We want to build a battery-powered, hand-held three-axis camera gimbal for small film crews and solo shooters who work with heavy mirrorless and cinema cameras. They hold it all day, stand it on a table between takes and pack it in a bag. It needs a built-in fill light for faces and a small folding tripod that also works as an extra handle. Think mid-priced working tool: cost counts, but it mustn't feel flimsy. Plan on 30,000 a year.

Camera and lens weigh up to 5.5 kg. The centre of gravity can sit 65 mm above the camera's base, and the body can reach 90 mm from its screw towards its hand-grip side. The camera has a 1/4-20 thread, 6 mm deep. The plate on it should also fit the 38 mm, 45-degree dovetail clamps people already own. We need 1/4-20 threads under the handle and on both its sides. Without tripod and camera, stay under 1.9 kg and 450 mm tall. Pan must turn endlessly, tilt must reach 60° down and straight up, and roll needs 270° in all. The operator must see the camera's rear screen.

Balancing has to work without tools, with at least 30 mm of adjustment in all fore and aft, sideways, and up and down. A loosened camera must not slide off. The joints should lock for carrying, in the working pose and in a folded one. On its tripod, loaded, it must not tip on a surface leaning 7°. We want ten hours on a charge with the light off, USB-C charging in under three hours, and at least 7.5 W of light, adjustable from warm to cool. It's used from 0 to 40 °C in dry weather; rain sealing isn't needed.

**Design reasoning**

**What the brief asks of the structure**

A 5.5 kg camera weighs 54 N. I rate the structure at 64 N, to leave room for a cage or filter holder. Three cases govern: the camera hanging from one side of its frame, the handle held level, and the loaded gimbal on a leaning table. Heights below are above the table, with the tripod fitted.

**Getting the motors out of the operator's view**

1. *Roll axis sloped 35°.* A level roll axis would put its motor behind the rear screen, 56 mm above the camera's base. Sloped down to the rear, the axis still meets the other two at 402 mm, but its motor and clamp lever stay just below the camera's base at 346 mm.

2. *One-sided tilt support.* A yoke with two arms would share the load between two sides, but needs a second arm and bearing and closes off the camera's other side. I accept 64 N × 112 mm = 7.2 N·m on one tilt motor, with the roll arm slid right out.

**Turning the camera without gears**

3. *Three direct-drive motors, 50 mm across.* Gears would add play and noise, and the joints could not swing freely for balancing. Each motor peaks at 0.25 N·m, which holds a 54 N camera only 0.25 / 54 = 4.6 mm off balance. Good balancing is therefore part of the design.

4. *Hollow shafts on 6802 bearings,* centres 15.5 mm apart. The worst case is the pan joint with the handle level: 64 × (182 + 15.5) / 15.5 = 815 N on the front bearing from the camera alone, against a static rating of about 1,260 N. A wave washer preloads each pair with 42 N while the rear outer ring is bonded in place, so there is no play.

5. *Slip ring in pan only.* It feeds two motors at 2 A, the light and the ports, about 5 A in all, through contacts good for 7.5 A. Roll and tilt use plain wires, protected by a housing lug in an arc groove of the rotor.

6. *Pin locks.* A slider on each rotor pushes a 2.5 mm steel pin 2 mm into the housing. Roll and tilt have a second notch for the folded pose.

**Arms that resist twist**

7. *Cast channels closed by bonded covers.* With the handle level the roll arm takes up to 64 N × 157 mm = 10 N·m, and the pan arm 64 N × 175 mm = 11.2 N·m. In bending, with a section modulus near 285 mm³ where the cover is slotted, the larger gives about 39 MPa, against a yield of about 160 MPa for A380. A sideways load twists the pan arm with the same 11.2 N·m, and the slot leaves its section open there; that stress must be worked out before release. An open channel would twist several times more. A round tube has no flanks for a clamp and needs joined ends. The channel carries the harness, and a 1.2 mm aluminium cover closes it.

**Balancing, and keeping hold of the camera**

8. *Five balance slides with 45° flanks.* The pan and roll arms travel 38 mm each, the receiver 42, the lower plate 50 and the shelf 128.5. Screws press wedges, or a rocking jaw on the shelf, against the flanks. The arms and shelf have levers. The camera mount has knobs, because levers there would strike the camera, plate or shelf. The shelf's jaw would clear the rail after 1.6 mm, or 2.3 turns of its lever, and let the camera fall; an M2.5 screw through a slot in the jaw stops it after 0.6 mm.

9. *Sprung catches.* Each plate clicks in over a ramp, and a steel tooth keeps it until a pin is pressed. The upper plate is the 38 mm dovetail.

**A grip around four cells**

10. *Four 18650 cells, two deep and two high.* A bundle of four side by side would be 37 mm square, and over 42 mm with its walls. Mine is 37 × 18.6 × 133 mm, inside a grip 31 mm wide and 45 mm deep. It stores 14.8 V × 2.6 Ah = 38.5 Wh.

11. *Light in the tilt housing.* There it faces forward and does not tilt with the camera. Warm and cool strings share 8.7 W, but half of that, 4.4 W, would be too little from one string alone. So each has eight 1 W LEDs and takes 7.5 W by itself. The controller limits both together to 8.7 W, and the cast metal is to carry off the heat. The LEDs aren't in the model yet, and their board is drawn in FR4: 1.2 mm of it over 14 × 29 mm costs about 10 K per watt, so over 50 K with both strings lit. It must get an aluminium core.

12. *Tripod legs 123 mm from pivot to tip.* The feet stand on a 259 mm circle, so the nearest tipping line is 65 mm from the centre. With all the weight taken at 402 mm, it tips at atan(65 / 402) = 9°. Folded, the legs form a round grip 34 mm across.

**Making it at 30,000 a year**

- Motor housings, rotors, arms, shelf, base and clamps: die-cast A380 aluminium. The volume pays for the dies. Shapes need draft and open channels; bearing seats carry stock for machining.
- Rail, receiver and both plates: extruded 6063-T6, milled and anodised. The dovetails are constant sections and need no draft.
- Wedges, jaw, shelf stop and lock sliders: die-cast zinc, for small accurate shapes.
- Handle shells and legs: moulded PA6-GF30. Control head and trigger: PC-ABS. These need even walls and cored bosses.
- Arm covers: stamped and rolled 5052 sheet.
- Grip skin, leg pads and feet: pressed NBR rubber.
- Bought: motor windings and magnets, bearings, battery pack, slip ring, touchscreen, joystick, encoders, sockets, locknuts, washers, dowels and screws.

**Order of assembly**

1. Fit detent, lock and magnet ring to each rotor. Fit front bearing and stator to each housing, pass the shaft through, then add spacer, preload washer, rear bearing, locknut, sensing magnet and driver board.
2. Set the battery on the base, close the shells round it, lower in the pan motor and screw together. Add the control head, board and panel.
3. Screw the next motor to each arm, lay the harness, then bond the cover. Clamp the arms to their rotors.
4. Fit the light, tilt arm and sensor board. Solder the harness before closing the end caps.
5. Add rail and stop, slide on the shelf, and fit the rail cap. Add the jaw and its stop screw, then receiver and plates.
6. Build the tripod, screw it on, calibrate and test under load.

**Check against the brief**

The lower roll motor asked for below, the LEDs and their board's aluminium core aren't in the model that follows yet. They and the arms' twist, still to be worked out, hold up the model's release.

- Camera of 5.5 kg: the structure is sized for 64 N, all but the arms' twist at the cover slots, which isn't worked out yet; stabilizing quality and clamp grip to be tested.
- Centre of gravity 65 mm up: met, the shelf allows 74 mm.
- Body 90 mm from its screw: met, 104 mm to the rail with the receiver right out. Balanced with the centre of gravity over the screw, and the roll arm right out, at least 111.5 - 20 = 91.5 mm remain.
- Mass under 1.9 kg: estimated at 1,670 g, to be weighed.
- Height under 450 mm: met, 404 mm.
- Pan endless: met. Roll 270°: the stops allow 322°. Tilt: the stops allow 72° down and 142° up. Clearance for long lenses and deep bodies is to be tested.
- Rear screen visible: met up to a centre of gravity 56 mm above the base. At 65 mm the roll lever rises about 8 mm behind the camera's lower edge, a small miss. The roll motor must sit 15 mm further down its axis, which drops the lever 15 × sin 35° = 8.6 mm; the arms grow longer, and the pan balance and the roll arm's clearance over the pan arm must be worked out again.
- Balancing without tools, 30 mm: met; the shortest travel is 38 mm.
- Camera retained when loosened: met. The two catches, the receiver's stop screw and the shelf's end stops hold it. However far the shelf's lever is undone, the jaw's stop screw leaves 1.6 - 0.6 = 1.0 mm of the jaw behind the rail's flank.
- Locks in two poses: met; the camera and both plates come off for the folded one.
- 7° lean: met by calculation, 9°.
- Threads and 38 mm dovetail: met.
- Ten hours: allows 38.5 / 10 = 3.85 W. I expect 3.2 W with a balanced camera, to be tested. With the light on, 38.5 / 11.9 gives about 3 hours.
- Charging under three hours: 2.6 Ah / 1.5 A = 1.7 hours plus the final taper, to be tested.
- Light 7.5 W: planned over the whole colour range, but open until the LED board has its aluminium core and the LEDs' temperature is worked out. Fully warm or fully cool, one string of 8 × 1 W = 8 W runs at 7.5 W; in between, both together take up to 8.7 W.
- 0 to 40 °C: to be tested. The charger chip may reach about 90 °C in 40 °C air.
- Mid price: not costed.

The weak spots I accept are the modest motor torque, small knobs that grip less firmly than levers, and six clamp screws that can be undone until they come out. The channels and end stops still hold the five slides with wedges, and the jaw's stop screw keeps the shelf on its rail, at the cost of a small part.

design.py (build123d, millimetres) builds the pieces and their assembly, and ends with product, the parts list, where each made piece names the folder of its shop programs. Its other words: bodies: what moves as one, the first standing still; joins: how the copies of a body hold; joints: a tree, each at 0 in the pose drawn; stops: copies that meet at the end of a range; followers: pushed along until they touch; springs: their two ends; cables: drawn only; order: each copy with the way it comes from, and how far; show: about six seconds of the product at work; carries: the load of its use; yearly: how many are made in a year; spec: the ratings, loads, sizes and flows of such a product. Part 1 of 3:

FILE: design.py
"""Three-axis camera gimbal with fill light, on a folding tripod."""
from contextlib import contextmanager
from functools import cache
from math import asin, cos, degrees, hypot, radians, sin, tan

from build123d import *


DRAFT = 1
CUT = Mode.SUBTRACT
UP, DOWN = (0, 0, 1), (0, 0, -1)
UNC = 6.35  # 1/4-20 UNC, the tripod and camera thread
PITCH = {2: 0.4, 2.5: 0.45, 3: 0.5, 4: 0.7, UNC: 1.27}
TAP_DRILL = {2: 1.6, 2.5: 2.05, 3: 2.5, 4: 3.3, UNC: 5.1}

# Heights and axes
HUB_Z, PIVOT_Z, CAP_Z, DISC_Z, BASE_Z, HANDLE_Z = 21.5, 27, 37.5, 40, 45, 52
PAN_Z, SHELF_Z, TILT_Z, TILT_X, PLATE_X = 220.5, 330, 402, -101.5, 20.5
ROLL_SLOPE, ROLL_REACH = 35, 163.5  # the roll axis falls to the rear
TILT_RANGE, ROLL_RANGE, TILT_FOLDED, ROLL_FOLDED = (-72, 142), (-251, 71), -55, -90

# Tripod
HUB_R, PIVOT_R, SLOT_W, TONGUE_W, TONGUE_R = 17, 11.5, 13, 12, 5
LEG_L, LEG_ROOT, LEG_SLOPE, LEG_ANGLES = 123, 8, 11, (4, 124, 244)
LEG_TAPER, FOOT_T, FOOT_L, FOOT_W, LEG_PAD_T = 1.3, 1.6, 112, 16, 1

MOTOR_R, BORE_R, BACK_R, HOUSING_L, HOUSING_PARTING = 25, 21.5, 20.5, 24, -7.5
WEB_Z, SLEEVE_R, SLEEVE_Z, SHOULDER_R = (-14.5, -17), 13.5, 2, 11
BEARING_BORE, BEARING_D, BEARING_W, BEARING_ZS = 15, 24, 5, (-3, -18.5)
BEARING_SEAT, JOURNAL = BEARING_D + 0.02, BEARING_BORE - 0.02  # for bonded 6802 bearings
AIR, SEAT, SPIGOT_D, COLLAR_D, ROTOR_WEB = 0.5, 6.5, 38.95, 17.6, 2.5
SHAFT_BORE, NOSE_D, NOSE_Z, THREAD_Z, TAIL_D, TAIL_Z = 6.5, 9, 10, -21, 10, -22
PIN_D, PIN_R, LOCK_TRAVEL, LOCK_SLOT, LOCK_BOSS = 2.5, 22.1, 2.5, (2.5, 8.5), (-17.5, 10, 13.2)
DETENT_Z, DETENT_BALL, DETENT_SLOPE, DETENT_RIDGE = 4.6, 2, 35, 3.25
GROOVE_R, GROOVE_Z, GROOVE_END, STOP_R, STOP_Z = (21.2, 23.8), 2.1, 167, (21.6, 23.5), 1.8  # a lug of the housing runs in the rotor's groove
SPACER = (BEARING_BORE + 0.1, COLLAR_D, BEARING_ZS[0] - BEARING_ZS[1] - BEARING_W)
PRELOAD_WASHER, PRELOAD_GAP = (19, 23.8, 0, 1.2), 0.8  # a wave washer, drawn at its free height, preloads the bearings; the rear outer ring is bonded under it
SHOULDER_Z = BEARING_ZS[1] + BEARING_W + PRELOAD_GAP
HALL_R, DRIVER_SCREW_HOLE = 7.6, 2.2  # the Hall sensors lie under the sensing magnet's outer edge, where its field is upright
ROTOR_SCREWS = [(x, y) for x in (-18, 18) for y in (-12, 12)]
BOARD_T, DRIVER_R, DRIVER_FLAT, DRIVER_HOLE = 1.2, 18.5, 16, 6
DRIVER_SCREWS = [(15 * cos(radians(a)), 15 * sin(radians(a))) for a in (90, 225, 315)]
CAP_SCREWS = [(21.7 * cos(radians(a)), 21.7 * sin(radians(a))) for a in (45, 135, 225, 315)]
MOTOR_LANDS, LIGHT_LANDS, LEADS_IN, LEADS_ON = (0, -16.7), (7.8, 11), (-13.6, -1.5), (13.6, -1.5)
NECK_R, NECK_W, NECK_FLOOR, NECK_SCREWS = 45.5, 34, 2.5, [(-r, y) for r in (29, 40) for y in (-6.5, 6.5)]
LIGHT_W, LIGHT_H, LIGHT_Z, LIGHT_FRONT, LIGHT_FLOOR, LIGHT_MOUTH, EMITTER = 24, 35, -7.5, 37, 27, (21.4, 32.2), (16.5, 23)
LED_BOARD, LED_BOARD_X, LIGHT_LEADS, LED_LANDS = (14, 29), -1.5, -5.8, 3.4

# Arms: z = 0 is the back, which slides on the rotor
ARM_SECTION = [(15, 0), (14.9, 4.1), (8.5, 10.5)]
ARM_W, ARM_H, ARM_END_R, COVER_T = 30, 10.5, 25.5, 1.2
ARM_TRAVEL, PAN_TIP, ROLL_TIP, ROLL_KNEE, ELBOW = (-28, 10), -26, -31.5, 72, (97, 202)
CLAMP_H, CLAMP_L, CLAMP_SIDE, CLAMP_SCREW_Z, WEDGE_L, WEDGE_BACK = 13, 39, 24, 7.5, 12, 2
LEVER_H, LEVER_SEAT, LEVER_LONG, LEVER_SHORT, BOLT_L, LEVER_SWING, KNOB_R, KNOB_L = 7, 4, 35, 23, 12, 120, 5.3, 12
TICK, SCALE_L, ROLL_SCALE_Y, RAIL_SCALE_X = 0.2, 80, -23, 19

# Tilt arm and rail: x runs down from the tilt axis
TILT_ARM_L, TILT_ARM_W, TILT_ARM_T, TILT_ARM_STEP = 105, 30, 7, 42
PORT_XS, PORT_Z, BEZEL, SOCKET = (51, 73), 2.8, (11.4, 5.6), (9, 3.2, 10)
IMU_BOARD, IMU_SCREWS, IMU_LEADS = (44.5, 86.5, -12.3, 10), [(48.5, 6), (79, 6)], (53.6, 4.6)
RAIL_TOP, RAIL_T, RAIL_HALF, RAIL_FLOOR, RAIL_SCREWS = -47, 6.5, 13.5, 3, (-12, 16, 34, 93)
STOP_X, STOP_FACE = 86, 100.5
RAIL_CAP, RAIL_CAP_SCREW = 4, -37  # the rail's round top is a cap that keeps the shelf on

# Camera mount
SHELF_L, SHELF_HALF, SHELF_HEAD, JAW_X, JAW_Y, JAW_Z = 128.5, 18, 22, 3, -23, -2.5
RECEIVER_X, RECEIVER_Y, RECEIVER_Z, RECEIVER_FLOOR, TROUGH_Z = (-35.5, 34), (-30, 26), (-8, 12), 4, 2
RECEIVER_TRAVEL, RECEIVER_STOP = (-40, 2), (-29, -6)
WEDGE_SCREW_Z, UPPER_SCREW_Z, WEDGE_FOOT, WEDGE_HEEL, PLATE_WEDGE_Y, SHELF_WEDGE_X = 2.5, 0, 3.9, 3.5, -10, 22.5  # the foot lies so far under the bolt's axis
SLACK = 0.4  # the slides are drawn clamped against the fixed flank; each channel is so much wider on its wedge's side
PIN_Y, PIN_Z, PIN_TRAVEL, TOOTH_X, CATCH_L = -23, -3.5, 3.5, 13.5, 31
TOOTH_AT, TOOTH_H, CATCH_ROOM, TRACK_W, TRACK_DEPTH, TRACK_RAMP = 4, 1.4, 9, 3, 1.7, 8
UPPER_TOOTH, UPPER_PIN_Z, UPPER_CATCH_L = (18.5, 12.5), 3.2, 25.5
PLATE_HALF, PLATE_H, PLATE_Y, PLATE_TRAVEL, LEAD_IN = 25, 11.8, (-58, 74), (-28, 22), 3
PLATE_NOSE, NOSE_R = [(7, -58), (11, -53.5), (21, -52), (26.5, -40), (26.5, 90)], 4.2
PLATE_WINDOW, PLATE_RECESS = (-44, 22, 22), (36, 4)
ARCA_HALF, ARCA_Y, ARCA_Z, ARCA_H, ARCA_X, PAD_T = 19, 46, 6.3, 5.5, (-21.5, 21.5), 1  # Arca-type dovetail, 38 wide
EXIT_Y, EXIT_Z = ARCA_Y - ARCA_HALF + PLATE_TRAVEL[0] - 1, RECEIVER_FLOOR + ARCA_Z - 0.5  # a step in the receiver's right lip

# Handle: x to the right, y up from the base, z to the front. Rows: height, half width, front, rear, fullness
WALL, SKIN_T, HANDLE_H, HOOD_SLOPE = 2.5, 1.1, 144, 0.36
HULL = [(-1, 25, 33, 33, 1.3), (5, 25, 37, 34, 1.3), (13.5, 24.5, 37.5, 34, 1.3), (22, 22.5, 28, 31, 1.2), (26, 19, 22.5, 28, 1.1), (29, 15.5, 19.5, 25.5, 1),
        (33, 15.5, 19.5, 25.5, 1), (116, 15.5, 19.5, 25.5, 1), (120, 15.5, 19.5, 25.5, 1), (131, 25, 22, 25, 0.75), (139, 25, 25, 25, 0.71), (156, 25, 25, 25, 0.71)]
NOSE = [(85, 10, 16), (90, 12, 19), (95, 13.5, 22), (100, 14, 26), (105, 14.5, 31.5), (110, 14.5, 36.5), (115, 14.5, 37.5), (120, 14.5, 37.5),
        (125, 14, 35.5), (130, 13.5, 33.5), (135, 13, 33.5), (140, 13, 32.5), (145, 12.5, 31), (150, 12, 28), (155, 11.5, 25)]
TRIGGER_Y, TRIGGER, TRIGGER_SEAT, TRIGGER_TRAVEL, SWITCH_Y = 139.5, (17, 11.5), 26, 0.8, 137.8
DIAL_Y, DIAL_Z, DIAL_R, DIAL_T = 116, 29.5, 10.5, 7  # its axis stands upright
FRONT_BOARD, FRONT_BOARD_Z, FRONT_SCREWS = (18, 100, 140.3), 17.5, [(0, 104), (0, 129.7)]
HEAD_SCREWS, FOOT_SCREWS, LUG = [(-19.3, 136), (19.3, 136)], [(-12.8, 11.5), (12.8, 11.5)], 3
BASE_SCREWS, BASE_SEAT, RIM_Y, RIM_DRAFT = [(x, y) for y in (-27, 27) for x in (-4.2, 4.2)], -4.2, 0.1, 0.01  # from below into the shells
SOCKET_THREAD, SOCKET_DEPTH, SOCKET_TOP = 7, 9, 4.8  # the tripod socket is blind, under a cast floor
SEAM_KEYS, SEAM_KEY = (48, 75, 102), (13, 14.2, 20, 1.6)  # tongues of the rear shell in the front one
PACK, PACK_Y, PACK_Z = (18.6, 133, 37), SOCKET_TOP + 1.3, -4  # four 18650 cells, two beside two
PACK_RIBS = (45, 90)
ROSETTE_Y, ROSETTE_R, ROSETTE_X, ROSETTE_T, ROSETTE_SCREW, EAR_DRAFT = 11.5, 11, 19.5, 7.5, 6.3, 0.6
EAR_ROOT, ROSETTE_KEY = -5, (5.3, 2.2, 1.5)  # two keys of the ear take the rosette's torque
POD_X, POD_Y, POD_Z = (-24, 37), (121.5, 154.5), (-26.5, -41, -55)
POD_MOUNTS, POD_PASSAGE = [(-13, 130), (13, 130)], (-9.8, 137)
MAIN_BOARD, MAIN_Z, POD_SCREWS = (-21.5, 29, 124, 152), -44.5, [(-18, 127.5), (-18, 148.5), (25.5, 127.5)]
SCREEN, JOYSTICK, BUTTONS = (-2, 138, 24, 22), (19, 144), [(-18, 138), (14.5, 128), (20.5, 133.5)]
PACK_LEADS, MOTOR_LEADS, FRONT_PLUG, FRONT_LANDS, SCREEN_LANDS = (-11.4, 149.6), (7.6, 149.6), (16, 127.8), (0, 138.4), (-1, 138.6)
WHEEL_X, WHEEL_Y, CHARGE_Y, SWITCH_H = 35.5, 141, 138, 3

# Frames
S, C = sin(radians(ROLL_SLOPE)), cos(radians(ROLL_SLOPE))
TILT_TURN = 90 + ROLL_SLOPE
PAN = Pos(0, 0, PAN_Z)
ROLL = Plane((0, ROLL_REACH * C, TILT_Z - ROLL_REACH * S), (0, S, C), (0, -C, S)).location
TILT = Plane((TILT_X, 0, TILT_Z), DOWN, (1, 0, 0)).location
ROTORS, HOUSINGS = [PAN, ROLL, TILT], [PAN, ROLL, TILT * Rot(0, 0, -TILT_TURN)]
PAN_SEAT, ROLL_SEAT, TILT_SEAT = SEATS = [rotor * Pos(0, 0, SEAT) for rotor in ROTORS]
LIGHT = Plane((0, 0, LIGHT_Z), UP, (C, S, 0))  # in the tilt housing
RAIL = TILT_SEAT * Pos(0, 0, TILT_ARM_T)
SHELF = Pos(TILT_X + SEAT + TILT_ARM_T + RAIL_T, 0, SHELF_Z)
RECEIVER = Pos(PLATE_X, 0, SHELF_Z)
PLATE = RECEIVER * Pos(0, 0, RECEIVER_FLOOR)
UPPER = PLATE * Pos(0, ARCA_Y, ARCA_Z)
CAMERA = UPPER * Pos(0, 0, ARCA_H + 0.5)
HANDLE = Pos(0, 0, HANDLE_Z) * Rot(90, 0, 0)
PIVOTS = [Rot(0, 0, a) * Pos(PIVOT_R, 0, PIVOT_Z) for a in LEG_ANGLES]
LEGS = [pivot * Rot(0, LEG_SLOPE, 0) for pivot in PIVOTS]
SOLE = Pos(0, 0, -TONGUE_R) * Rot(0, -LEG_TAPER, 0)  # in the leg


# Features
@contextmanager
def pad(z0, z1, draft=DRAFT, on=Plane.XY, mode=Mode.ADD):
    """Extrudes the sketch drawn inside from z0 to z1, narrowing by the draft."""
    with BuildSketch() as sketch:
        yield sketch
    faces = [face if face.normal_at().Z * (z1 - z0) > 0 else -face for face in sketch.faces()]
    extrude([on.offset(z0) * face for face in faces], abs(z1 - z0), taper=draft, mode=mode)


def pocket(z0, z1, draft=DRAFT, on=Plane.XY):
    return pad(z0, z1, draft, on, CUT)


def outline(points, r=0, mode=Mode.ADD):
    with BuildSketch() as sketch:
        Polygon(*points, align=None)
        if r:
            fillet(sketch.vertices(), r)
    add([face if face.normal_at().Z > 0 else -face for face in sketch.faces()], mode=mode)


def mirrored(half):
    return [*half, *[(-x, y) for x, y in reversed(half)]]


def serrated(r, depth, teeth):
    return [((r - depth * (k % 2)) * cos(radians(180 * k / teeth)), (r - depth * (k % 2)) * sin(radians(180 * k / teeth))) for k in range(2 * teeth)]


def rectangle(x0, x1, y0, y1, r=0, mode=Mode.ADD):
    outline([(x0, y0), (x1, y0), (x1, y1), (x0, y1)], r, mode)


def circles(d, places=((0, 0),), mode=Mode.ADD):
    with Locations(*places):
        Circle(d / 2, mode=mode)


def turned(profile, on=Plane.XY, mode=Mode.ADD, start=0, end=360):
    """Revolves (radius, z) points about the plane's z."""
    face = Face(Wire.make_polygon([(r, 0, z) for r, z in profile]))
    revolve(on * face.rotate(Axis.Z, start), Axis(on.origin, on.z_dir), end - start, mode=mode)


def hole(at, along, d, depth, **more):
    return {"at": list(at), "along": list(along), "d": d, "depth": depth, **more}


def tapped(at, along, size, depth):
    return hole(at, along, TAP_DRILL[size], round(depth + 2 * PITCH[size], 2), tap=size, tap_depth=depth, pitch=PITCH[size])


def drill(holes):
    for h in holes:
        r, depth = h.get("ream", h["d"]) / 2, h["depth"]
        top, sink, deep = h.get("tap", 2 * r) / 2, h.get("countersink", 0) / 2, h.get("tap_depth")
        mouth = [(sink, 0), (top, sink - top)] if sink else [(top, 0)]
        turned([(0, 0), *mouth, *([(top, deep), (r, deep)] if deep else []), (r, depth), (0, depth + 0.6 * r)], Plane(h["at"], z_dir=h["along"]), CUT)


def ticks(on, lengths):
    """A millimetre scale along the plane's x: vee grooves that run from its edge along z."""
    grooves = [extrude(on * Face(Wire.make_polygon([(i - 2 * TICK, TICK), (i, -TICK), (i + 2 * TICK, TICK)])), lengths[(i % 5 == 0) + (i % 10 == 0)], on.z_dir, mode=Mode.PRIVATE)
               for i in range(SCALE_L + 1)]
    add(grooves, mode=CUT)


# Tripod
HUB_HOLES = [tapped((0, 0, CAP_Z - HUB_Z), DOWN, UNC, CAP_Z - HUB_Z + 3)]
DISC_HOLES = [tapped((0, 0, BASE_Z - DISC_Z), DOWN, UNC, BASE_Z - DISC_Z + 3)]


def make_tripod_hub(machined=True):
    top, pivot = CAP_Z - HUB_Z, PIVOT_Z - HUB_Z
    with BuildPart() as hub:
        turned([(2.3, top), (HUB_R, top), (HUB_R - 0.25, 1), (HUB_R - 1.2, 0), (2.1, 0)])
        with pocket(0, top, 0.6), PolarLocations(0, 3):
            rectangle(PIVOT_R - TONGUE_R - 0.25, 22, -SLOT_W / 2 - 0.05, SLOT_W / 2 + 0.05)
        with pocket(top, pivot - 1.5), PolarLocations(PIVOT_R, 3):  # the pins drop into these
            Rectangle(3.5, 18.7)
        with pocket(top, 2.5, 2), PolarLocations(11.5, 3, 60):
            Circle(2.4)
        if machined:
            drill(HUB_HOLES)
    return hub.part


def make_hub_cap():
    roof = PIVOT_Z - CAP_Z + TONGUE_R / cos(radians(LEG_SLOPE))
    with BuildPart() as cap:
        with pad(0, -8), PolarLocations(0, 3):  # lugs on which the open legs stop
            rectangle(PIVOT_R - TONGUE_R + 0.2, 22, -SLOT_W / 2 + 0.2, SLOT_W / 2 - 0.2)
        for angle in (0, 120, 240):
            with pocket(0, -6, 0, Plane(Rot(0, 0, angle) * Pos(PIVOT_R, 0, roof) * Rot(0, LEG_SLOPE, 0))):
                rectangle(-6, 12, -6.5, 6.5)
        turned([(0, 0), (HUB_R, 0), (HUB_R - 0.15, -9), (0, -9)], mode=Mode.INTERSECT)
        turned([(3.3, 0), (HUB_R, 0), (HUB_R, DISC_Z - CAP_Z - 0.4), (HUB_R - 0.4, DISC_Z - CAP_Z), (3.3, DISC_Z - CAP_Z)])
        with pocket(DISC_Z - CAP_Z, -2.5, 3), PolarLocations(PIVOT_R - 0.3, 3):
            RectangleRounded(4.5, 7.5, 1.5)
    return cap.part


def make_knurled_disc(machined=True):
    thick = BASE_Z - DISC_Z
    with BuildPart() as disc:
        for z in (0, thick):
            with pad(thick / 2, z, 0):
                outline(serrated(HUB_R, 0.7, 54))
        with pocket(0, thick - 1.5, 2):
            Circle(2.3)
        if machined:
            drill(DISC_HOLES)
    return disc.part


def leg_crown(inset):
    """The leg's back is a piece of the round grip that the three legs make when folded."""
    with BuildPart() as crown:
        with pad(LEG_ROOT, LEG_L + 5, 0, Plane.YZ):
            circles(2 * (HUB_R - inset), [(0, -PIVOT_R)])
    return crown.part


@cache
def make_leg_pad(ribbed=True):
    under, floor, over = leg_crown(LEG_PAD_T), leg_crown(0.3), leg_crown(0)
    with BuildPart() as grip:
        with pad(0, 8, 0):
            rectangle(LEG_ROOT + 3, LEG_L - 5, -8.5, 8.5, 3)
        add(over, mode=Mode.INTERSECT)
        add(under, mode=CUT)
        if ribbed:
            with BuildPart(mode=CUT):
                with pad(8, 0, 0), Locations(*[(LEG_L - 10 - 2 * i, 0) for i in range(6)]):
                    Rectangle(1, 20)
                add(floor, mode=CUT)
    return grip.part


def make_leg():
    grip, crown = make_leg_pad(False), leg_crown(0)
    with BuildPart() as leg:
        with pad(LEG_ROOT, LEG_L, 0, Plane.YZ):
            outline(mirrored([(8, -6), (11.2, -2), (11.5, 0), (11.3, 6)]))
        add(crown, mode=Mode.INTERSECT)
        with pad(-12, 12, 0, Plane.XZ, Mode.INTERSECT):
            outline([(LEG_ROOT + 0.3, -7), (LEG_L - 1.5, -7), (LEG_L, 0), (LEG_L - 1, 6), (LEG_ROOT + 0.3, 6), (LEG_ROOT, 0)])
        with pocket(0, -5, 0, Plane(SOLE)):
            rectangle(0, 130, -15, 15)
        with BuildPart() as tongue:
            with pad(-7, 7, 0, Plane.XZ):
                Circle(TONGUE_R)
                rectangle(0, LEG_ROOT + 2, 0, TONGUE_R)
                outline([(0, 0), (0, -TONGUE_R), (6, -TONGUE_R), (LEG_ROOT + 2, -4), (LEG_ROOT + 2, 0)])
            with pad(-6, 12, 0, Plane.YZ, Mode.INTERSECT):
                outline(mirrored([(TONGUE_W / 2 - 0.1, -6), (TONGUE_W / 2, 0), (TONGUE_W / 2 - 0.1, 6)]))
        add(grip, mode=CUT)
        with pocket(-6, 2.4):  # cored from below, but solid round the pin
            rectangle(3.8, LEG_ROOT + 0.8, -2.4, 2.4)
        with pocket(-6, 1.7), Locations(*[(23.5 + 27.5 * i, y) for i in range(4) for y in (-4, 4)]):
            RectangleRounded(26, 6.2, 1)
        with pocket(-7, 7, 0, Plane.XZ):
            Circle(1.6)
    return leg.part


def make_foot():
    with BuildPart() as foot:
        with pad(0, -FOOT_T, 0):
            rectangle(LEG_L - 2 - FOOT_L, LEG_L - 2, -FOOT_W / 2, FOOT_W / 2, 2)
        with pocket(-FOOT_T, -1, 0), Locations(*[(36 + 25 * i, 0) for i in range(3)]):
            Rectangle(4, FOOT_W)
    return foot.part


# Handle
def half_section(y, w, depth, full):
    """Two conic arcs that lean in from the parting plane."""
    arcs = [Edge.make_bezier((s * w, y, 0), (s * (w - 0.025 * abs(depth)), y, depth), (0, y, depth), weights=[1, full, 1]) for s in (1, -1)]
    return Wire([*arcs, Edge.make_line((-w, y, 0), (w, y, 0))])


def inset_rows(rows, inset):
    near = [(rows[max(k - 1, 0)], rows[min(k + 1, len(rows) - 1)]) for k in range(len(rows))]
    return [(row[0], *(row[i] - inset * hypot(1, (b[i] - a[i]) / (b[0] - a[0])) for i in (1, 2))) for row, (a, b) in zip(rows, near)]


@cache
def hull(side, inset=0):
    """The front (1) or rear (-1) half of the handle as a solid, less an inset."""
    rows = inset_rows([(y, w, front if side > 0 else rear) for y, w, front, rear, _ in HULL], inset)
    body = Solid.make_loft([half_section(y, w, side * depth, row[4]) for (y, w, depth), row in zip(rows, HULL)], ruled=True)
    if side > 0:
        return body.fuse(Solid.make_loft([half_section(*row, 2) for row in inset_rows(NOSE, inset)]))
    with BuildPart(mode=Mode.PRIVATE) as plinth:  # carries the control head
        with pad(-6, POD_Z[0] + inset, 2):
            rectangle(-17.5 + inset, 17.5 - inset, 124 + inset, HANDLE_H - 0.5 - inset, 4.5 - inset)
    return body.fuse(plinth.part)


def trim_ends():
    """The shells end on the base, and under the pan motor in a seam that rises to the front."""
    with pad(-30, 30, 0, Plane.ZY, Mode.INTERSECT):
        outline([(0, RIM_Y), (45, RIM_Y + 45 * RIM_DRAFT), (45, HANDLE_H + 45 * HOOD_SLOPE), (0, HANDLE_H), (-45, HANDLE_H - 45 * RIM_DRAFT), (-45, RIM_Y + 45 * RIM_DRAFT)])

@cache
def inlay(kind):
    """The room of the grip skin, of the trim or of the ribs over the trigger."""
    under = hull(1, 0.5 if kind == "ribs" else SKIN_T)
    with BuildPart(mode=Mode.PRIVATE) as room:
        with pad(5, 45, 0):
            if kind == "skin":
                outline(mirrored([(14.5, 31), (14.5, 76), (10.5, 88)]), 3)
                with Locations((0, 84)):
                    Ellipse(11.3, 24)
            elif kind == "trim":
                outline(mirrored([(12, 6.3), (18, 6.9), (24, 8.8), (24, 9.8)]))
            else:
                with GridLocations(3.4, 0, 5, 1):
                    rectangle(-0.7, 0.7, 147, 152)
        add(under, mode=CUT)
        with pocket(0, -160, 0, Plane.XZ):  # the edges run square to the surface
            outline(mirrored([(0.1, 11), (30, 28), (30, 0)] if kind == "trim" else [(0.1, 4), (30, 21), (30, 0)]))
    return room.part


def make_inlay(kind):
    room, outer = inlay(kind), hull(1)
    with BuildPart() as piece:
        add(room)
        add(outer, mode=Mode.INTERSECT)
    return piece.part


def make_grip_skin():
    return make_inlay("skin")


def make_trim():
    return make_inlay("trim")

def rosette_notch(room):
    circles(2 * (ROSETTE_R + room), [(0, ROSETTE_Y)])
    outline(mirrored([(6.4 + room, -1), (6.4 + room, 4)]))


def rosette_holes():
    for s in (-1, 1):
        with pocket(s * (ROSETTE_X - 3), s * 30, 0, Plane.ZY):
            rosette_notch(0.2)


def base_bosses(side):
    """Cut from a shell's room: what stays takes the screws from the base."""
    with pocket(side * (BASE_SCREWS[-1][1] - 3), side * 40, -0.6), Locations(*[(x, 5.5) for x, _ in BASE_SCREWS[:2]]):
        Rectangle(5.6, 13)


def base_pilots(side, mode=CUT):
    with pad(0, -10.5, 0.6, Plane.XZ, mode):
        circles(2.5, [(x, z) for x, z in BASE_SCREWS if z * side > 0])


def seam_keys(room):
    inner, outer, length, _ = SEAM_KEY
    with Locations(*[(0, y) for y in SEAM_KEYS]), PolarLocations(0, 2):
        rectangle(inner - 10 * room, outer + room, -length / 2 - room, length / 2 + room)


def passage():
    SlotCenterPoint(POD_PASSAGE, (POD_PASSAGE[0] + 2.2, POD_PASSAGE[1]), 4)


def make_front_shell():
    outer, inner, recesses = hull(1), hull(1, WALL), [inlay(kind) for kind in ("skin", "trim", "ribs")]
    with BuildPart() as room:
        add(inner)
        with pocket(LUG, 40, -0.6):  # screw bosses
            circles(5.6, HEAD_SCREWS + FOOT_SCREWS)
        with pocket(FRONT_BOARD_Z + BOARD_T, 40, -0.6):
            circles(4.8, FRONT_SCREWS)
        base_bosses(1)
        with pocket(PACK_Z + PACK[2] / 2 + 0.3, 40, 0), Locations(*[(0, y) for y in PACK_RIBS]):  # ribs before the pack
            Rectangle(10, 1.2)
        with pocket(TRIGGER_SEAT, 40), Locations((0, TRIGGER_Y)):
            Rectangle(30, TRIGGER[1] + 4)
    with BuildPart() as shell:
        add(outer)
        add(room.part, mode=CUT)
        trim_ends()
        for recess in recesses:
            add(recess, mode=CUT)
        rosette_holes()
        with pocket(14, 40, 0.6), Locations((0, TRIGGER_Y)):
            RectangleRounded(TRIGGER[0] + 0.7, TRIGGER[1] + 0.7, 2.3)
        with pocket(FRONT_BOARD_Z, 42, 0.6), Locations((0, DIAL_Y)):
            RectangleRounded(2 * DIAL_R + 1.2, DIAL_T + 1.6, 1.5)
        with pocket(DIAL_Z, 42, -0.6), Locations((0, DIAL_Y)):
            Rectangle(32, DIAL_T + 1.6)
        for places, depth in (HEAD_SCREWS, 7), (FOOT_SCREWS, 10):
            with pocket(LUG, LUG + depth, 0.6):
                circles(2.4, places)
        with pocket(FRONT_BOARD_Z + BOARD_T, FRONT_BOARD_Z + 8, 0.6):
            circles(1.8, FRONT_SCREWS)
        with pocket(0, SEAM_KEY[3] + 0.2):
            seam_keys(0.05)
        base_pilots(1)
    return shell.part


HEAD_SEAT, FOOT_SEAT = -7, -26


def make_rear_shell():
    outer, inner = hull(-1), hull(-1, WALL)
    with BuildPart() as room:
        add(inner)
        for places, seat in (HEAD_SCREWS, HEAD_SEAT), (FOOT_SCREWS, FOOT_SEAT):
            with pocket(-LUG, -40, -0.6):
                circles(5.6, places)
            with pocket(seat + 2, -40, -0.6):
                circles(9, places)
        with pocket(-18.5, -30, -0.6):
            circles(5.2, POD_MOUNTS)
        base_bosses(-1)
        with pocket(-8, -30, -0.6):  # holds the pack down
            rectangle(-4, 4, PACK_Y + PACK[1] + 0.15, PACK_Y + PACK[1] + 1.55)
        with pocket(-0.5, -30, -0.6), Locations(*[(s * (PACK[0] / 2 + 5.4), y) for s in (-1, 1) for y in PACK_RIBS]):  # and at its sides
            Rectangle(10, 1.2)
    with BuildPart() as shell:
        add(outer)
        add(room.part, mode=CUT)
        trim_ends()
        rosette_holes()
        for places, seat in (HEAD_SCREWS, HEAD_SEAT), (FOOT_SCREWS, FOOT_SEAT):
            with pocket(seat, -40, -0.6):
                circles(5.9, places)
            with pocket(-LUG, seat, -0.6):
                circles(3.1, places)
        with pocket(POD_Z[0], -18.5, 0.6):
            circles(2.4, POD_MOUNTS)
        with pocket(POD_Z[0], -22, 0):
            passage()
        with pad(0, SEAM_KEY[3]):
            seam_keys(0)
        base_pilots(-1)
    return shell.part


BASE, BASE_T = (25.5, 33), HANDLE_Z - BASE_Z
EARS = [Rot(0, 0, a) * Pos(ROSETTE_X, 0, ROSETTE_Y) * Rot(0, 90 - EAR_DRAFT, 0) * Rot(0, 0, 90) for a in (180, 0)]
BASE_HOLES = [tapped((0, 0, -BASE_T), UP, UNC, SOCKET_THREAD) | {"depth": SOCKET_DEPTH}, *[hole((x, -LUG - 0.1, z), (0, 1, 0), 3.1, 2 * LUG + 1) for x, z in FOOT_SCREWS],
              *[tapped((ear * Pos(0, y, 0.1)).position, -Plane(ear).z_dir, 2.5, 6.8) for ear in EARS for y in (-ROSETTE_SCREW, ROSETTE_SCREW)]]


def make_base(machined=True):
    w, depth = BASE
    key_y, key_w, key_h = ROSETTE_KEY
    with BuildPart() as base:
        for z in (0.5, -3):
            with pad(0, z, 2):
                RectangleRounded(2 * w, 2 * depth, 20)
        with pad(-3, -BASE_T, 30):
            RectangleRounded(2 * w - 0.4, 2 * depth - 0.4, 19.8)
        with pocket(0.5, 2.5 - BASE_T, 25):
            RectangleRounded(2 * w - 5.6, 2 * depth - 5.6, 17.2)
        with pocket(-2.2, -BASE_T, -2):  # the notch between the two cheeks at the front
            rectangle(-10.5, 10.5, -40, 1.6 - depth, 1)
        with pad(2.5 - BASE_T, 0.5, 3):  # bosses, ribs and ears
            with Locations(*[(0, y) for _, y in BASE_SCREWS[::2]]):
                SlotCenterToCenter(2 * BASE_SCREWS[-1][0], 8.8)
        with pad(2.5 - BASE_T, 0.5, 3):
            Rectangle(3, 50)
        with pocket(-30, 30, 0, Plane.YZ):  # the top follows the draft of the shells' rims, which stand on it all round
            outline([(0, RIM_Y), (45, RIM_Y + 45 * RIM_DRAFT), (45, 2), (-45, 2), (-45, RIM_Y + 45 * RIM_DRAFT)])
        with pad(2.5 - BASE_T, SOCKET_TOP, 2):
            Circle(6)
            Rectangle(22, 3)
            rectangle(-1.5, 1.5, -PACK_Z - 17, -PACK_Z + 17)
        with pad(EAR_ROOT, ROSETTE_Y + 7.5, EAR_DRAFT), PolarLocations(0, 2):
            rectangle(ROSETTE_X - 3.53, ROSETTE_X + 0.17, -10, 10)
            for y in (-key_y, key_y):
                rectangle(ROSETTE_X, ROSETTE_X + 0.17 + key_h, y - key_w / 2, y + key_w / 2)
        with pad(EAR_ROOT, ROSETTE_Y + 10, EAR_DRAFT), PolarLocations(0, 2):  # the ear's backbone, between the shells' bosses
            rectangle(9.9, ROSETTE_X + 0.17, -LUG - 0.16, LUG + 0.16)
        with pocket(-BASE_T, SOCKET_DEPTH - BASE_T, 2):
            Circle(2.3)
        with pocket(-BASE_T, BASE_SEAT, 2):
            circles(6.1, BASE_SCREWS)
        with pocket(BASE_SEAT, 1):
            circles(3.3, BASE_SCREWS)
        if machined:
            drill(BASE_HOLES)
    return base.part


ROSETTE_HOLES = [tapped((0, 0, ROSETTE_T), DOWN, UNC, ROSETTE_T + 3)]


def key_grooves():
    key_x, key_w, key_h = ROSETTE_KEY
    with pocket(0, key_h + 0.2), Locations((-key_x, 0), (key_x, 0)):
        outline(mirrored([(key_w / 2 + 0.07 - (ROSETTE_Y + y - EAR_ROOT) * tan(radians(EAR_DRAFT)), y) for y in (-ROSETTE_R, ROSETTE_R)]))


def make_rosette(machined=True):
    screws = [(0, -ROSETTE_SCREW), (0, ROSETTE_SCREW)]
    with BuildPart() as rosette:
        turned([(2.1, 0), (ROSETTE_R, 0), (ROSETTE_R - 0.15, ROSETTE_T), (2.3, ROSETTE_T)])
        with pad(ROSETTE_T, ROSETTE_T + 0.8, 25), PolarLocations(9.7, 24):
            Rectangle(1.9, 1.6)
        with pocket(ROSETTE_T, 2.5):
            circles(4.9, screws)
        with pocket(2.5, 0, 0):
            circles(2.8, screws)
        with pocket(ROSETTE_T, ROSETTE_KEY[2] + 1.8, 2):
            circles(3.6, [(6.6 * cos(radians(a)), 6.6 * sin(radians(a))) for a in (25, 155, 205, 335)])
        key_grooves()
        if machined:
            drill(ROSETTE_HOLES)
    return rosette.part


SWITCH_TOP = FRONT_BOARD_Z + BOARD_T + SWITCH_H
TRIGGER_ROOF = 6.5


def make_trigger():
    w, h = TRIGGER
    with BuildPart() as trigger:
        with pad(0, TRIGGER_ROOF + 2, 0.6):
            RectangleRounded(w, h, 2)
        fillet(trigger.edges().group_by(Axis.Z)[-1], 1.6)
        with pad(0, -1.2, 0):
            RectangleRounded(w, h, 2)
            Rectangle(8, h + 2.4)
        with pocket(-1.2, TRIGGER_ROOF):
            RectangleRounded(w - 3.4, h - 3.4, 1)
        with pad(TRIGGER_ROOF, SWITCH_TOP + 1.2 - TRIGGER_SEAT, 0.6):  # presses the switch
            circles(3, [(0, SWITCH_Y - TRIGGER_Y)])
        with pad(TRIGGER_ROOF + 2, TRIGGER_ROOF + 2.4, 10), Locations((0, -1.5), (0, -3.2)):
            Rectangle(10, 0.9)
    return trigger.part


def d_shaft(d):
    """The encoders' shaft, with one flat."""
    Circle(d / 2)
    with Locations((d * 0.75, 0)):
        Rectangle(d * 0.8, d, mode=CUT)


def make_dial():
    with BuildPart() as dial:
        with pad(-0.6, 0.6, 0):
            Circle(DIAL_R)
        for s in (-1, 1):
            with pad(s * 0.6, s * DIAL_T / 2):
                outline(serrated(DIAL_R - 0.1, 0.4, 40))
        with pocket(-DIAL_T / 2, DIAL_T / 2 - 2):
            Circle(DIAL_R - 2.3)
        with pad(DIAL_T / 2 - 2, -DIAL_T / 2):
            Circle(3.2)
        with pocket(-DIAL_T / 2, -0.5, 0):
            d_shaft(3.1)
        with pocket(-0.5, DIAL_T / 2 - 2, 0):
            Circle(0.9)
    return dial.part


def pod_cup(levels, inset, mode=Mode.ADD):
    """Levels: z, and how far the right side and the three others stand in."""
    wires = []
    for z, right, rest in levels:
        with BuildSketch(Plane.XY.offset(z)) as level:
            rectangle(POD_X[0] + rest + inset, POD_X[1] - right - inset, POD_Y[0] + rest + inset, POD_Y[1] - rest - inset, 4 - inset)
        wires.append(level.sketch.wire())
    add(Solid.make_loft(wires, ruled=True), mode=mode)


def wheel_hole():
    with pocket(WHEEL_X - DIAL_T / 2 - 0.6, 45, 0, Plane.YZ):
        circles(2 * DIAL_R + 0.8, [(WHEEL_Y, POD_Z[1])])


def make_control_head():
    front, seam, _ = POD_Z
    with BuildPart() as head:
        pod_cup([(seam, 0, 0), (front - 3, 0.3, 0.3), (front, 6, 0.8)], 0)
        pod_cup([(seam, 0, 0), (front - 4.2, 0.3, 0.3), (front - 2, 5, 0.6)], 2, CUT)
        with pad(front - 2, MAIN_Z, 0.6):
            circles(5.2, POD_SCREWS)
        with pocket(MAIN_Z, MAIN_Z + 9, 0.6):
            circles(1.8, POD_SCREWS)
        with pocket(front, front - 2, 0):
            circles(3.2, POD_MOUNTS)
            passage()
        wheel_hole()
    return head.part


def make_control_panel():
    _, seam, back = POD_Z
    x, y, w, h = SCREEN
    with BuildPart() as panel:  # faces the user
        pod_cup([(seam, 0, 0), (back + 1, 0.3, 0.3), (back, 1.3, 1.3)], 0)
        pod_cup([(seam, 0, 0), (back + 2, 0.3, 0.3)], 2, CUT)
        with pad(back + 2, MAIN_Z - BOARD_T, 0.6):
            circles(4.8, POD_SCREWS)
            circles(2.4, [(MAIN_BOARD[1] - 2, WHEEL_Y + 7)])
        with pocket(back, back + 1, 0):
            circles(4.6, POD_SCREWS)
            rectangle(x - w / 2 - 0.1, x + w / 2 + 0.1, y - h / 2 - 0.1, y + h / 2 + 0.1)
        with pocket(back, MAIN_Z - BOARD_T, 0.6):
            circles(2.6, POD_SCREWS)
        with pocket(back, back + 2, 0):
            rectangle(x - w / 2 + 1.5, x + w / 2 - 1.5, y - h / 2 + 1.5, y + h / 2 - 1.5)
            circles(10, [JOYSTICK])
            circles(4.4, BUTTONS)
        with pocket(seam, MAIN_Z - 0.2):
            rectangle(POD_X[0] - 1, POD_X[0] + 3, CHARGE_Y - 4.8, CHARGE_Y + 4.8)
        wheel_hole()
    return panel.part


BUTTON_STEM = MAIN_Z - BOARD_T - SWITCH_H - 1.2 - (POD_Z[2] + 2)


def make_button():
    with BuildPart() as button:
        turned([(0, -BUTTON_STEM), (1.2, -BUTTON_STEM), (1.3, -1), (2.7, -1), (2.7, 0), (2, 0), (1.95, 3.1), (1.5, 3.5), (0, 3.5)])
    return button.part


def make_foam_pad():
    with BuildPart() as foam:
        with pad(0, 2, 0):
            RectangleRounded(16, 34, 4)
    return foam.part


def make_board(x0, x1, y0, y1, screws):
    with BuildPart() as board:
        with pad(0, BOARD_T, 0):
            rectangle(x0, x1, y0, y1, 1.5)
        with pocket(0, BOARD_T, 0):
            circles(2.4, screws)
    return board.part


def make_main_board():
    return make_board(*MAIN_BOARD, POD_SCREWS)


def make_trigger_board():
    return make_board(-FRONT_BOARD[0] / 2, FRONT_BOARD[0] / 2, *FRONT_BOARD[1:], FRONT_SCREWS)


def make_sensor_board():
    return make_board(*IMU_BOARD, IMU_SCREWS)


def make_led_board():
    return make_board(-LED_BOARD[0] / 2, LED_BOARD[0] / 2, -LED_BOARD[1] / 2, LED_BOARD[1] / 2, [(LIGHT_LEADS - LED_BOARD_X, 0)])


def make_driver_board():
    with BuildPart() as board:
        with pad(0, BOARD_T, 0):
            Circle(DRIVER_R)
            Rectangle(2 * DRIVER_FLAT, 2 * DRIVER_R + 2, mode=Mode.INTERSECT)
        with pocket(0, BOARD_T, 0):
            circles(DRIVER_HOLE)
            circles(DRIVER_SCREW_HOLE, DRIVER_SCREWS)
    return board.part


# Motors
DRIVER_HOLES = [tapped((x, y, -HOUSING_L), UP, 2, 5) for x, y in DRIVER_SCREWS]
EAR_HOLES = [hole((x, -LUG, HANDLE_Z + y - PAN_Z), (0, 1, 0), 3.1, 2 * LUG + 1) for x, y in HEAD_SCREWS]
NECK_HOLES = [*[tapped((x, y, -HOUSING_L), UP, 2, 5.5) for x, y in CAP_SCREWS], *[hole((x, y, 0), DOWN, 2.7, NECK_FLOOR + 1, countersink=5.7) for x, y in NECK_SCREWS]]
LIGHT_HOLES = [hole(LIGHT.from_local_coords((LIGHT_LEADS + 0.4, 0, LIGHT_FLOOR + 0.6)), -0.6 * LIGHT.x_dir - 0.8 * LIGHT.z_dir, 2.5, 11.5)]
SEAM_Z, SEAM_W, SEAM_DEPTH = -4.5, 1.5, 0.6
SLEEVE_PARTING, STATOR_Z = -9.5, (-13, -3.5)


def motor_can(length):
    """Outer wall, web, bearing sleeve with stock in its bore, and the posts of the driver board."""
    (front, rear), seat = BEARING_ZS, BEARING_D / 2
    turned([(MOTOR_R - 0.1, 0), (MOTOR_R, HOUSING_PARTING), (MOTOR_R - 0.3, -length), (BACK_R + 0.3, -length), (BACK_R, WEB_Z[1]),
            (SLEEVE_R + 0.5, WEB_Z[1]), (SLEEVE_R + 0.4, rear), (seat - 0.4, rear), (seat - 0.55, SHOULDER_Z - 0.4), (SHOULDER_R - 0.3, SHOULDER_Z - 0.4), (SHOULDER_R - 0.45, SLEEVE_PARTING),
            (SHOULDER_R - 0.3, front + 0.4), (seat - 0.55, front + 0.4), (seat - 0.4, SLEEVE_Z), (SLEEVE_R - 0.26, SLEEVE_Z), (SLEEVE_R - 0.08, STATOR_Z[0]),
            (SLEEVE_R + 0.9, STATOR_Z[0]), (SLEEVE_R + 1, WEB_Z[0]), (BORE_R - 0.3, WEB_Z[0]), (BORE_R, 0)])
    with pad(WEB_Z[1], -HOUSING_L, 2):
        circles(5.2, DRIVER_SCREWS)
    with pocket(*WEB_Z, 0):
        circles(3.5, [MOTOR_LANDS])


def bearing_seats():
    front, rear = BEARING_ZS
    r = BEARING_SEAT / 2
    turned([(0, SLEEVE_Z), (r, SLEEVE_Z), (r, front), (SHOULDER_R, front), (SHOULDER_R, SHOULDER_Z), (r, SHOULDER_Z), (r, rear), (0, rear)], mode=CUT)


def lock_notch(angle):
    """Takes the lock pin when the rotor stands at this angle; elsewhere the pin meets the rim."""
    half = degrees(asin((PIN_D / 2 + 0.15) / PIN_R))
    turned([(BACK_R, 0), (PIN_R + 1.55, 0), (PIN_R + 1.55, -2.4), (BACK_R, -2.4)], mode=CUT, start=angle + 180 - half, end=angle + 180 + half)


def make_pan_housing(machined=True):
    seam = HANDLE_Z + HANDLE_H - PAN_Z
    with BuildPart() as step:  # the shells' rims bear on this, and their screws draw them onto its spigot
        with pad(-30, 30, 0, Plane.YZ):
            outline([(30, seam - 30 * RIM_DRAFT), (0, seam), (-30, seam + 30 * HOOD_SLOPE), (-30, -40), (30, -40)])
        turned([(0, -10), (22.42, -10), (22.15, -40), (0, -40)], mode=CUT)
    with BuildPart() as housing:
        motor_can(27.5)
        add(step.part, mode=CUT)
        with pad(WEB_Z[1], EAR_HOLES[0]["at"][2] - 3.5, 0.6), Locations(*[(x, 0) for x, _ in HEAD_SCREWS]):
            Rectangle(5.8, 2 * LUG + 0.3)
        lock_notch(0)
        if machined:
            bearing_seats()
            turned([(MOTOR_R - SEAM_DEPTH, SEAM_Z), (26, SEAM_Z), (26, SEAM_Z + SEAM_W), (MOTOR_R - SEAM_DEPTH, SEAM_Z + SEAM_W)], mode=CUT)
            drill(DRIVER_HOLES + EAR_HOLES)
    return housing.part


def light_pocket():
    with pad(LIGHT_FRONT, LIGHT_FRONT - 1.5, 0, LIGHT):
        RectangleRounded(*LIGHT_MOUTH, 1.5)
    with pad(LIGHT_FRONT - 1.5, 32, 2, LIGHT):
        RectangleRounded(LIGHT_W - 4, LIGHT_H - 4.4, 1)
    with pad(32, LIGHT_FLOOR, 2, LIGHT):
        rectangle(LED_BOARD_X - 7.3, LED_BOARD_X + 7.3, -15.1, 15.1, 1)


def saddle(more=0):
    """The room of the arm in the neck."""
    with pad(-NECK_R - 1, -17, 0, Plane.YZ):
        outline(mirrored([(8.55 + more, more - NECK_FLOOR), (15 + more, more - NECK_FLOOR - 6.45), (15.3 + more, -HOUSING_L - 1)]))
    turned([(0, 0), (MOTOR_R - 0.1 - more, 0), (MOTOR_R - 0.4 - more, -HOUSING_L - 1), (0, -HOUSING_L - 1)], mode=CUT)


def make_arm_housing(turn, swing, folded, light, machined):
    """A motor housing with the neck that saddles its arm. turn: the rotor's angle to the neck; swing: its travel from there; folded: where it is locked for the case."""
    with BuildPart() as neck:
        with pad(-NECK_R - 1, -17, 0, Plane.YZ):
            outline(mirrored([(9.5, 0), (NECK_W / 2, HOUSING_PARTING), (NECK_W / 2 - 0.2, -HOUSING_L)]))
        with pad(-20, 20, 0, Plane.XZ, Mode.INTERSECT):
            outline([(0, 0), (0.6 - NECK_R, 0), (-NECK_R, HOUSING_PARTING), (0.6 - NECK_R, -14), (-37, -14), (-34, -HOUSING_L), (0, -HOUSING_L)])
        if light:
            for z in (LIGHT_Z - LIGHT_W / 2, LIGHT_Z + LIGHT_W / 2):
                with pad(HOUSING_PARTING, z, 0.6, Plane.XY.rotated((0, 0, ROLL_SLOPE))):
                    rectangle(15, LIGHT_FRONT, -LIGHT_H / 2, LIGHT_H / 2, 1)
            turned([(0, 0), (29.8, 0), (30, 10), (0, 10)], mode=CUT)  # the lock slider passes here
        else:
            with pad(HOUSING_PARTING, -HOUSING_L, 0.6):  # cheeks
                RectangleRounded(22, 2 * MOTOR_R + 0.2, 2)
        with pocket(1, -HOUSING_L - 1, 0):
            Circle(MOTOR_R - 1)
    with BuildPart() as room:
        saddle()
        if light:
            light_pocket()
    with BuildPart() as housing:
        motor_can(HOUSING_L)
        add(neck.part)
        with pad(WEB_Z[1], -HOUSING_L, 2):
            circles(5, CAP_SCREWS)
        with pocket(-HOUSING_L, -18.5, 3):  # for the harness
            rectangle(-27, -18, -3.5, 3.5)
        lock_notch(turn)
        lock_notch(turn + folded)
        turned([(STOP_R[0], 0), (STOP_R[1], 0), (STOP_R[1] - 0.05, STOP_Z), (STOP_R[0] + 0.05, STOP_Z)], start=turn + swing[1] - GROOVE_END, end=turn + swing[0] + GROOVE_END)
        add(room.part, mode=CUT)
        if machined:
            bearing_seats()
            drill(DRIVER_HOLES + NECK_HOLES + LIGHT_HOLES * light)
    return housing.part


def make_roll_housing(machined=True):
    return make_arm_housing(0, ROLL_RANGE, ROLL_FOLDED, False, machined)

def make_tilt_housing(machined=True):
    return make_arm_housing(TILT_TURN, (-TILT_RANGE[1], -TILT_RANGE[0]), -TILT_FOLDED, True, machined)


CAP_SEAT = 2

def make_end_cap():
    with BuildPart() as cap:
        turned([(MOTOR_R - 0.3, 0), (MOTOR_R - 0.4, 2.5), (23, 5), (20, 6), (13.5, 6.3), (13.3, 7.8), (12, 8.5), (0, 8.5),
                (0, 6.8), (11, 6.8), (12, 4.9), (19.5, 4.6), (22.3, 2.8), (22.6, 0)])
        with BuildPart():  # the tail closes the neck
            with pad(0, 1.8, 0):
                rectangle(-34, -16, -16.7, 16.7, 1)
            with pocket(0, 1.8, 0):
                Circle(23.5)
        with pad(0, -10.5), Locations((-32.8, 0)):
            Rectangle(2.2, 29.6)
        with pad(0, 4.9):
            circles(6.1, CAP_SCREWS)
        with pocket(7, CAP_SEAT):
            circles(4.3, CAP_SCREWS)
        with pocket(0, CAP_SEAT, 0):
            circles(2.4, CAP_SCREWS)
    return cap.part


LOCK_FLOOR, SPIGOT_Z, SHAFT_PARTING = -18.7, -2.5, -6
DETENT_SPRING = {"wire": 0.3, "outer": 1.9, "active_coils": 12, "free_length": 9.5, "fitted_length": 7}  # 4.2 N; the slider shifts with about 5 N
DETENT_LIFT = DETENT_BALL / 2 * (1 - 1 / cos(radians(DETENT_SLOPE))) + LOCK_TRAVEL / 2 * tan(radians(DETENT_SLOPE))
DETENT_X = DETENT_RIDGE - PIN_R + DETENT_BALL - DETENT_LIFT  # where the spring meets the ball
ROTOR_HOLES = [*[tapped((x, y, SEAT), DOWN, 2.5, 7.5) for x, y in ROTOR_SCREWS], hole((-PIN_R, 0, LOCK_BOSS[2]), DOWN, 2.4, 14, ream=PIN_D + 0.05),
               hole((LOCK_FLOOR, 0, DETENT_Z), (1, 0, 0), DETENT_BALL + 0.1, round(DETENT_X + DETENT_SPRING["fitted_length"] - LOCK_FLOOR, 2))]
SHAFT = [(TAIL_D / 2 - 0.02, TAIL_Z), (TAIL_D / 2 - 0.02, THREAD_Z), (JOURNAL / 2 - 0.5, THREAD_Z), (JOURNAL / 2, THREAD_Z + 0.5), (JOURNAL / 2, SLEEVE_Z), (COLLAR_D / 2, SLEEVE_Z)]


def lock_slot():
    with pad(-MOTOR_R - 1, LOCK_FLOOR, 0.6, Plane.YZ):
        rectangle(-2.8, 2.8, LOCK_SLOT[0] - 0.04, LOCK_SLOT[1] + 0.04)


def make_rotor(machined=True):
    """Cup and hollow shaft in one, with M15 x 0.75 for the locknut; the nose on top runs in the arm's cover."""
    bore, spigot = SHAFT_BORE / 2, SPIGOT_D / 2 + (0 if machined else 0.4)
    shaft = [(bore, NOSE_Z - 0.5), (bore, TAIL_Z), *SHAFT] if machined else [
        (bore - 0.3, NOSE_Z - 0.8), (bore - 0.6, SHAFT_PARTING), (bore - 0.3, TAIL_Z), (TAIL_D / 2 + 0.3, TAIL_Z), (TAIL_D / 2 + 0.4, THREAD_Z - 0.3),
        (JOURNAL / 2 + 0.3, THREAD_Z - 0.3), (JOURNAL / 2 + 0.7, SLEEVE_Z - 0.3), (COLLAR_D / 2, SLEEVE_Z - 0.3)]
    with BuildPart() as slot:
        lock_slot()
    with BuildPart() as rotor:
        with pad(SEAT, LOCK_BOSS[2]):
            rectangle(-MOTOR_R - 1, LOCK_BOSS[0], -LOCK_BOSS[1] / 2, LOCK_BOSS[1] / 2, 1)
        turned([(0, AIR), (MOTOR_R, AIR), (MOTOR_R - 0.3, 14), (0, 14)], mode=Mode.INTERSECT)
        turned([(MOTOR_R, AIR), (MOTOR_R - 0.13, SEAT), (NOSE_D / 2, SEAT), (NOSE_D / 2, SEAT + 1.5), (NOSE_D / 2 - 0.2, NOSE_Z), (bore + 0.5, NOSE_Z), *shaft, (COLLAR_D / 2, ROTOR_WEB),
                (17.3, ROTOR_WEB), (17.7, SPIGOT_Z), (SPIGOT_D / 2 - 0.4, SPIGOT_Z), (spigot, SPIGOT_Z + spigot - SPIGOT_D / 2 + 0.4), (spigot, AIR)])
        turned([(GROOVE_R[0], AIR), (GROOVE_R[1], AIR), (GROOVE_R[1] - 0.1, GROOVE_Z), (GROOVE_R[0] + 0.1, GROOVE_Z)], mode=CUT, start=-GROOVE_END, end=GROOVE_END)
        add(slot.part, mode=CUT)
        if machined:
            drill(ROTOR_HOLES)
    return rotor.part


SLIDER_EYE = LOCK_SLOT[1] - LOCK_SLOT[0] - LOCK_TRAVEL
RIDGE_Z = DETENT_Z - sum(LOCK_SLOT) / 2
SLIDER_HOLES = [hole((0, 0, SLIDER_EYE / 2), DOWN, 2.3, SLIDER_EYE + 1.5, ream=PIN_D - 0.02)]


def make_lock_slider(machined=True):
    """The detent's ball presses on one flank of the ridge or the other, and so holds the slider against the slot's top or bottom."""
    half, slope = SLIDER_EYE / 2, tan(radians(DETENT_SLOPE))
    with BuildPart() as slider:
        with pad(-3, 3, 0):
            outline([(-3.4, -7), (-1.5, -7), (-1.5, 7), (-3.4, 7), (-4.8, 2.5), (-6.3, 1.2), (-6.3, -1.2), (-4.8, -2.5)])
        with pocket(-3, 3, 0):
            circles(2 * MOTOR_R + 0.4, [(PIN_R, 0)])
        with pad(-2.5, 2.5, 0, Plane.XZ):
            outline([(-3.2, -half), (DETENT_RIDGE - (half + RIDGE_Z) * slope, -half), (DETENT_RIDGE, RIDGE_Z), (DETENT_RIDGE - 1.5 * slope, RIDGE_Z + 1.5), (DETENT_RIDGE - 1.5 * slope, half), (-3.2, half)])
        if machined:
            drill(SLIDER_HOLES)
    return slider.part


def make_bearing_spacer():
    return make_ring(SPACER[0], SPACER[1], 0, SPACER[2])  # the locknut draws both inner rings against it


def make_light_bezel():
    with BuildPart() as bezel:
        with pad(0, 1.5, 0):
            RectangleRounded(LIGHT_MOUTH[0] - 0.2, LIGHT_MOUTH[1] - 0.2, 1.4)
        with pocket(0, 1.5, 0):
            RectangleRounded(*EMITTER, 1)
    return bezel.part


def make_diffuser():
    with BuildPart() as diffuser:
        with pad(0, -1, 0):
            RectangleRounded(EMITTER[0] + 2.5, EMITTER[1] + 4, 1)
        with pad(0, 1.4, 0):
            RectangleRounded(EMITTER[0] - 0.2, EMITTER[1] - 0.2, 0.9)
    return diffuser.part


# Arms
ARM_BACK = NECK_FLOOR + ARM_H
PAN_END = (PAN_SEAT.inverse() * ROLL * Pos(-ARM_END_R, 0, -ARM_BACK)).position
ROLL_SIDE = ARM_BACK - TILT_X
ARM_PATHS = {"pan": FilletPolyline((0, PAN_TIP, 0), (0, PAN_END.Y - PAN_END.Z * S / C, 0), PAN_END, radius=30).wire(),
             "roll": FilletPolyline((0, ROLL_TIP, 0), (0, ROLL_KNEE, 0), (0, ROLL_SIDE, ROLL_SIDE - ROLL_KNEE), (0, ROLL_SIDE, ROLL_REACH - SEAT - ARM_END_R), radius=13).wire()}
ARM_PULL = {"pan": (90 - ROLL_SLOPE) / 2, "roll": 45}
ARM_HOLES = {arm: [tapped((place := seat.inverse() * housing * Pos(x, y, -NECK_FLOOR)).position, -Plane(place).z_dir, 2.5, 7.2) for x, y in NECK_SCREWS]
             for arm, seat, housing in zip(ARM_PATHS, SEATS, HOUSINGS[1:])}
CHANNEL = [(13.5, -2), (13.4, 1.4), (8.1, 1.4), (7.9, 7.5), (6.9, 8.5)]  # thick flanks and a wide ledge for the cover, against twist
COVER_W, COVER_Z, COVER_GAP = 26.2, 0.2, 6
COVER_SLOT = (-ARM_TRAVEL[1] + 0.5, -ARM_TRAVEL[0] - 0.5, NOSE_D + 1)


def swept(arm, half, start=0, end=None, mode=Mode.ADD):
    """A symmetric section along a length of the arm."""
    path = ARM_PATHS[arm]
    path = path.trim(start / path.length, (end or path.length) / path.length)
    sweep(Plane(path @ 0, (1, 0, 0), -(path % 0)) * Face(Wire.make_polygon(mirrored(half))), path, mode=mode)


def make_arm(name, machined):
    length = ARM_PATHS[name].length
    with BuildPart() as arm:
        swept(name, ARM_SECTION)
        if name == "roll":
            swept(name, [(16.5, 0), (16.4, 5), (9.4, 12)], *ELBOW)
        swept(name, CHANNEL, 0, length - 19, CUT)  # for the harness
        swept(name, [*CHANNEL[:3], (8, 4.5)], length - 19, None, CUT)
        if name == "roll":
            for s in (-1, 1):
                start = ROLL_SCALE_Y if s < 0 else ROLL_SCALE_Y + SCALE_L
                ticks(Plane((s * 8.2, start, ARM_H), (0, -s, 0), (-s, 0, 0)), (2.2, 3, 4))
        if machined:
            drill(ARM_HOLES[name])
    return arm.part


def make_pan_arm(machined=True):
    return make_arm("pan", machined)


def make_roll_arm(machined=True):
    return make_arm("roll", machined)
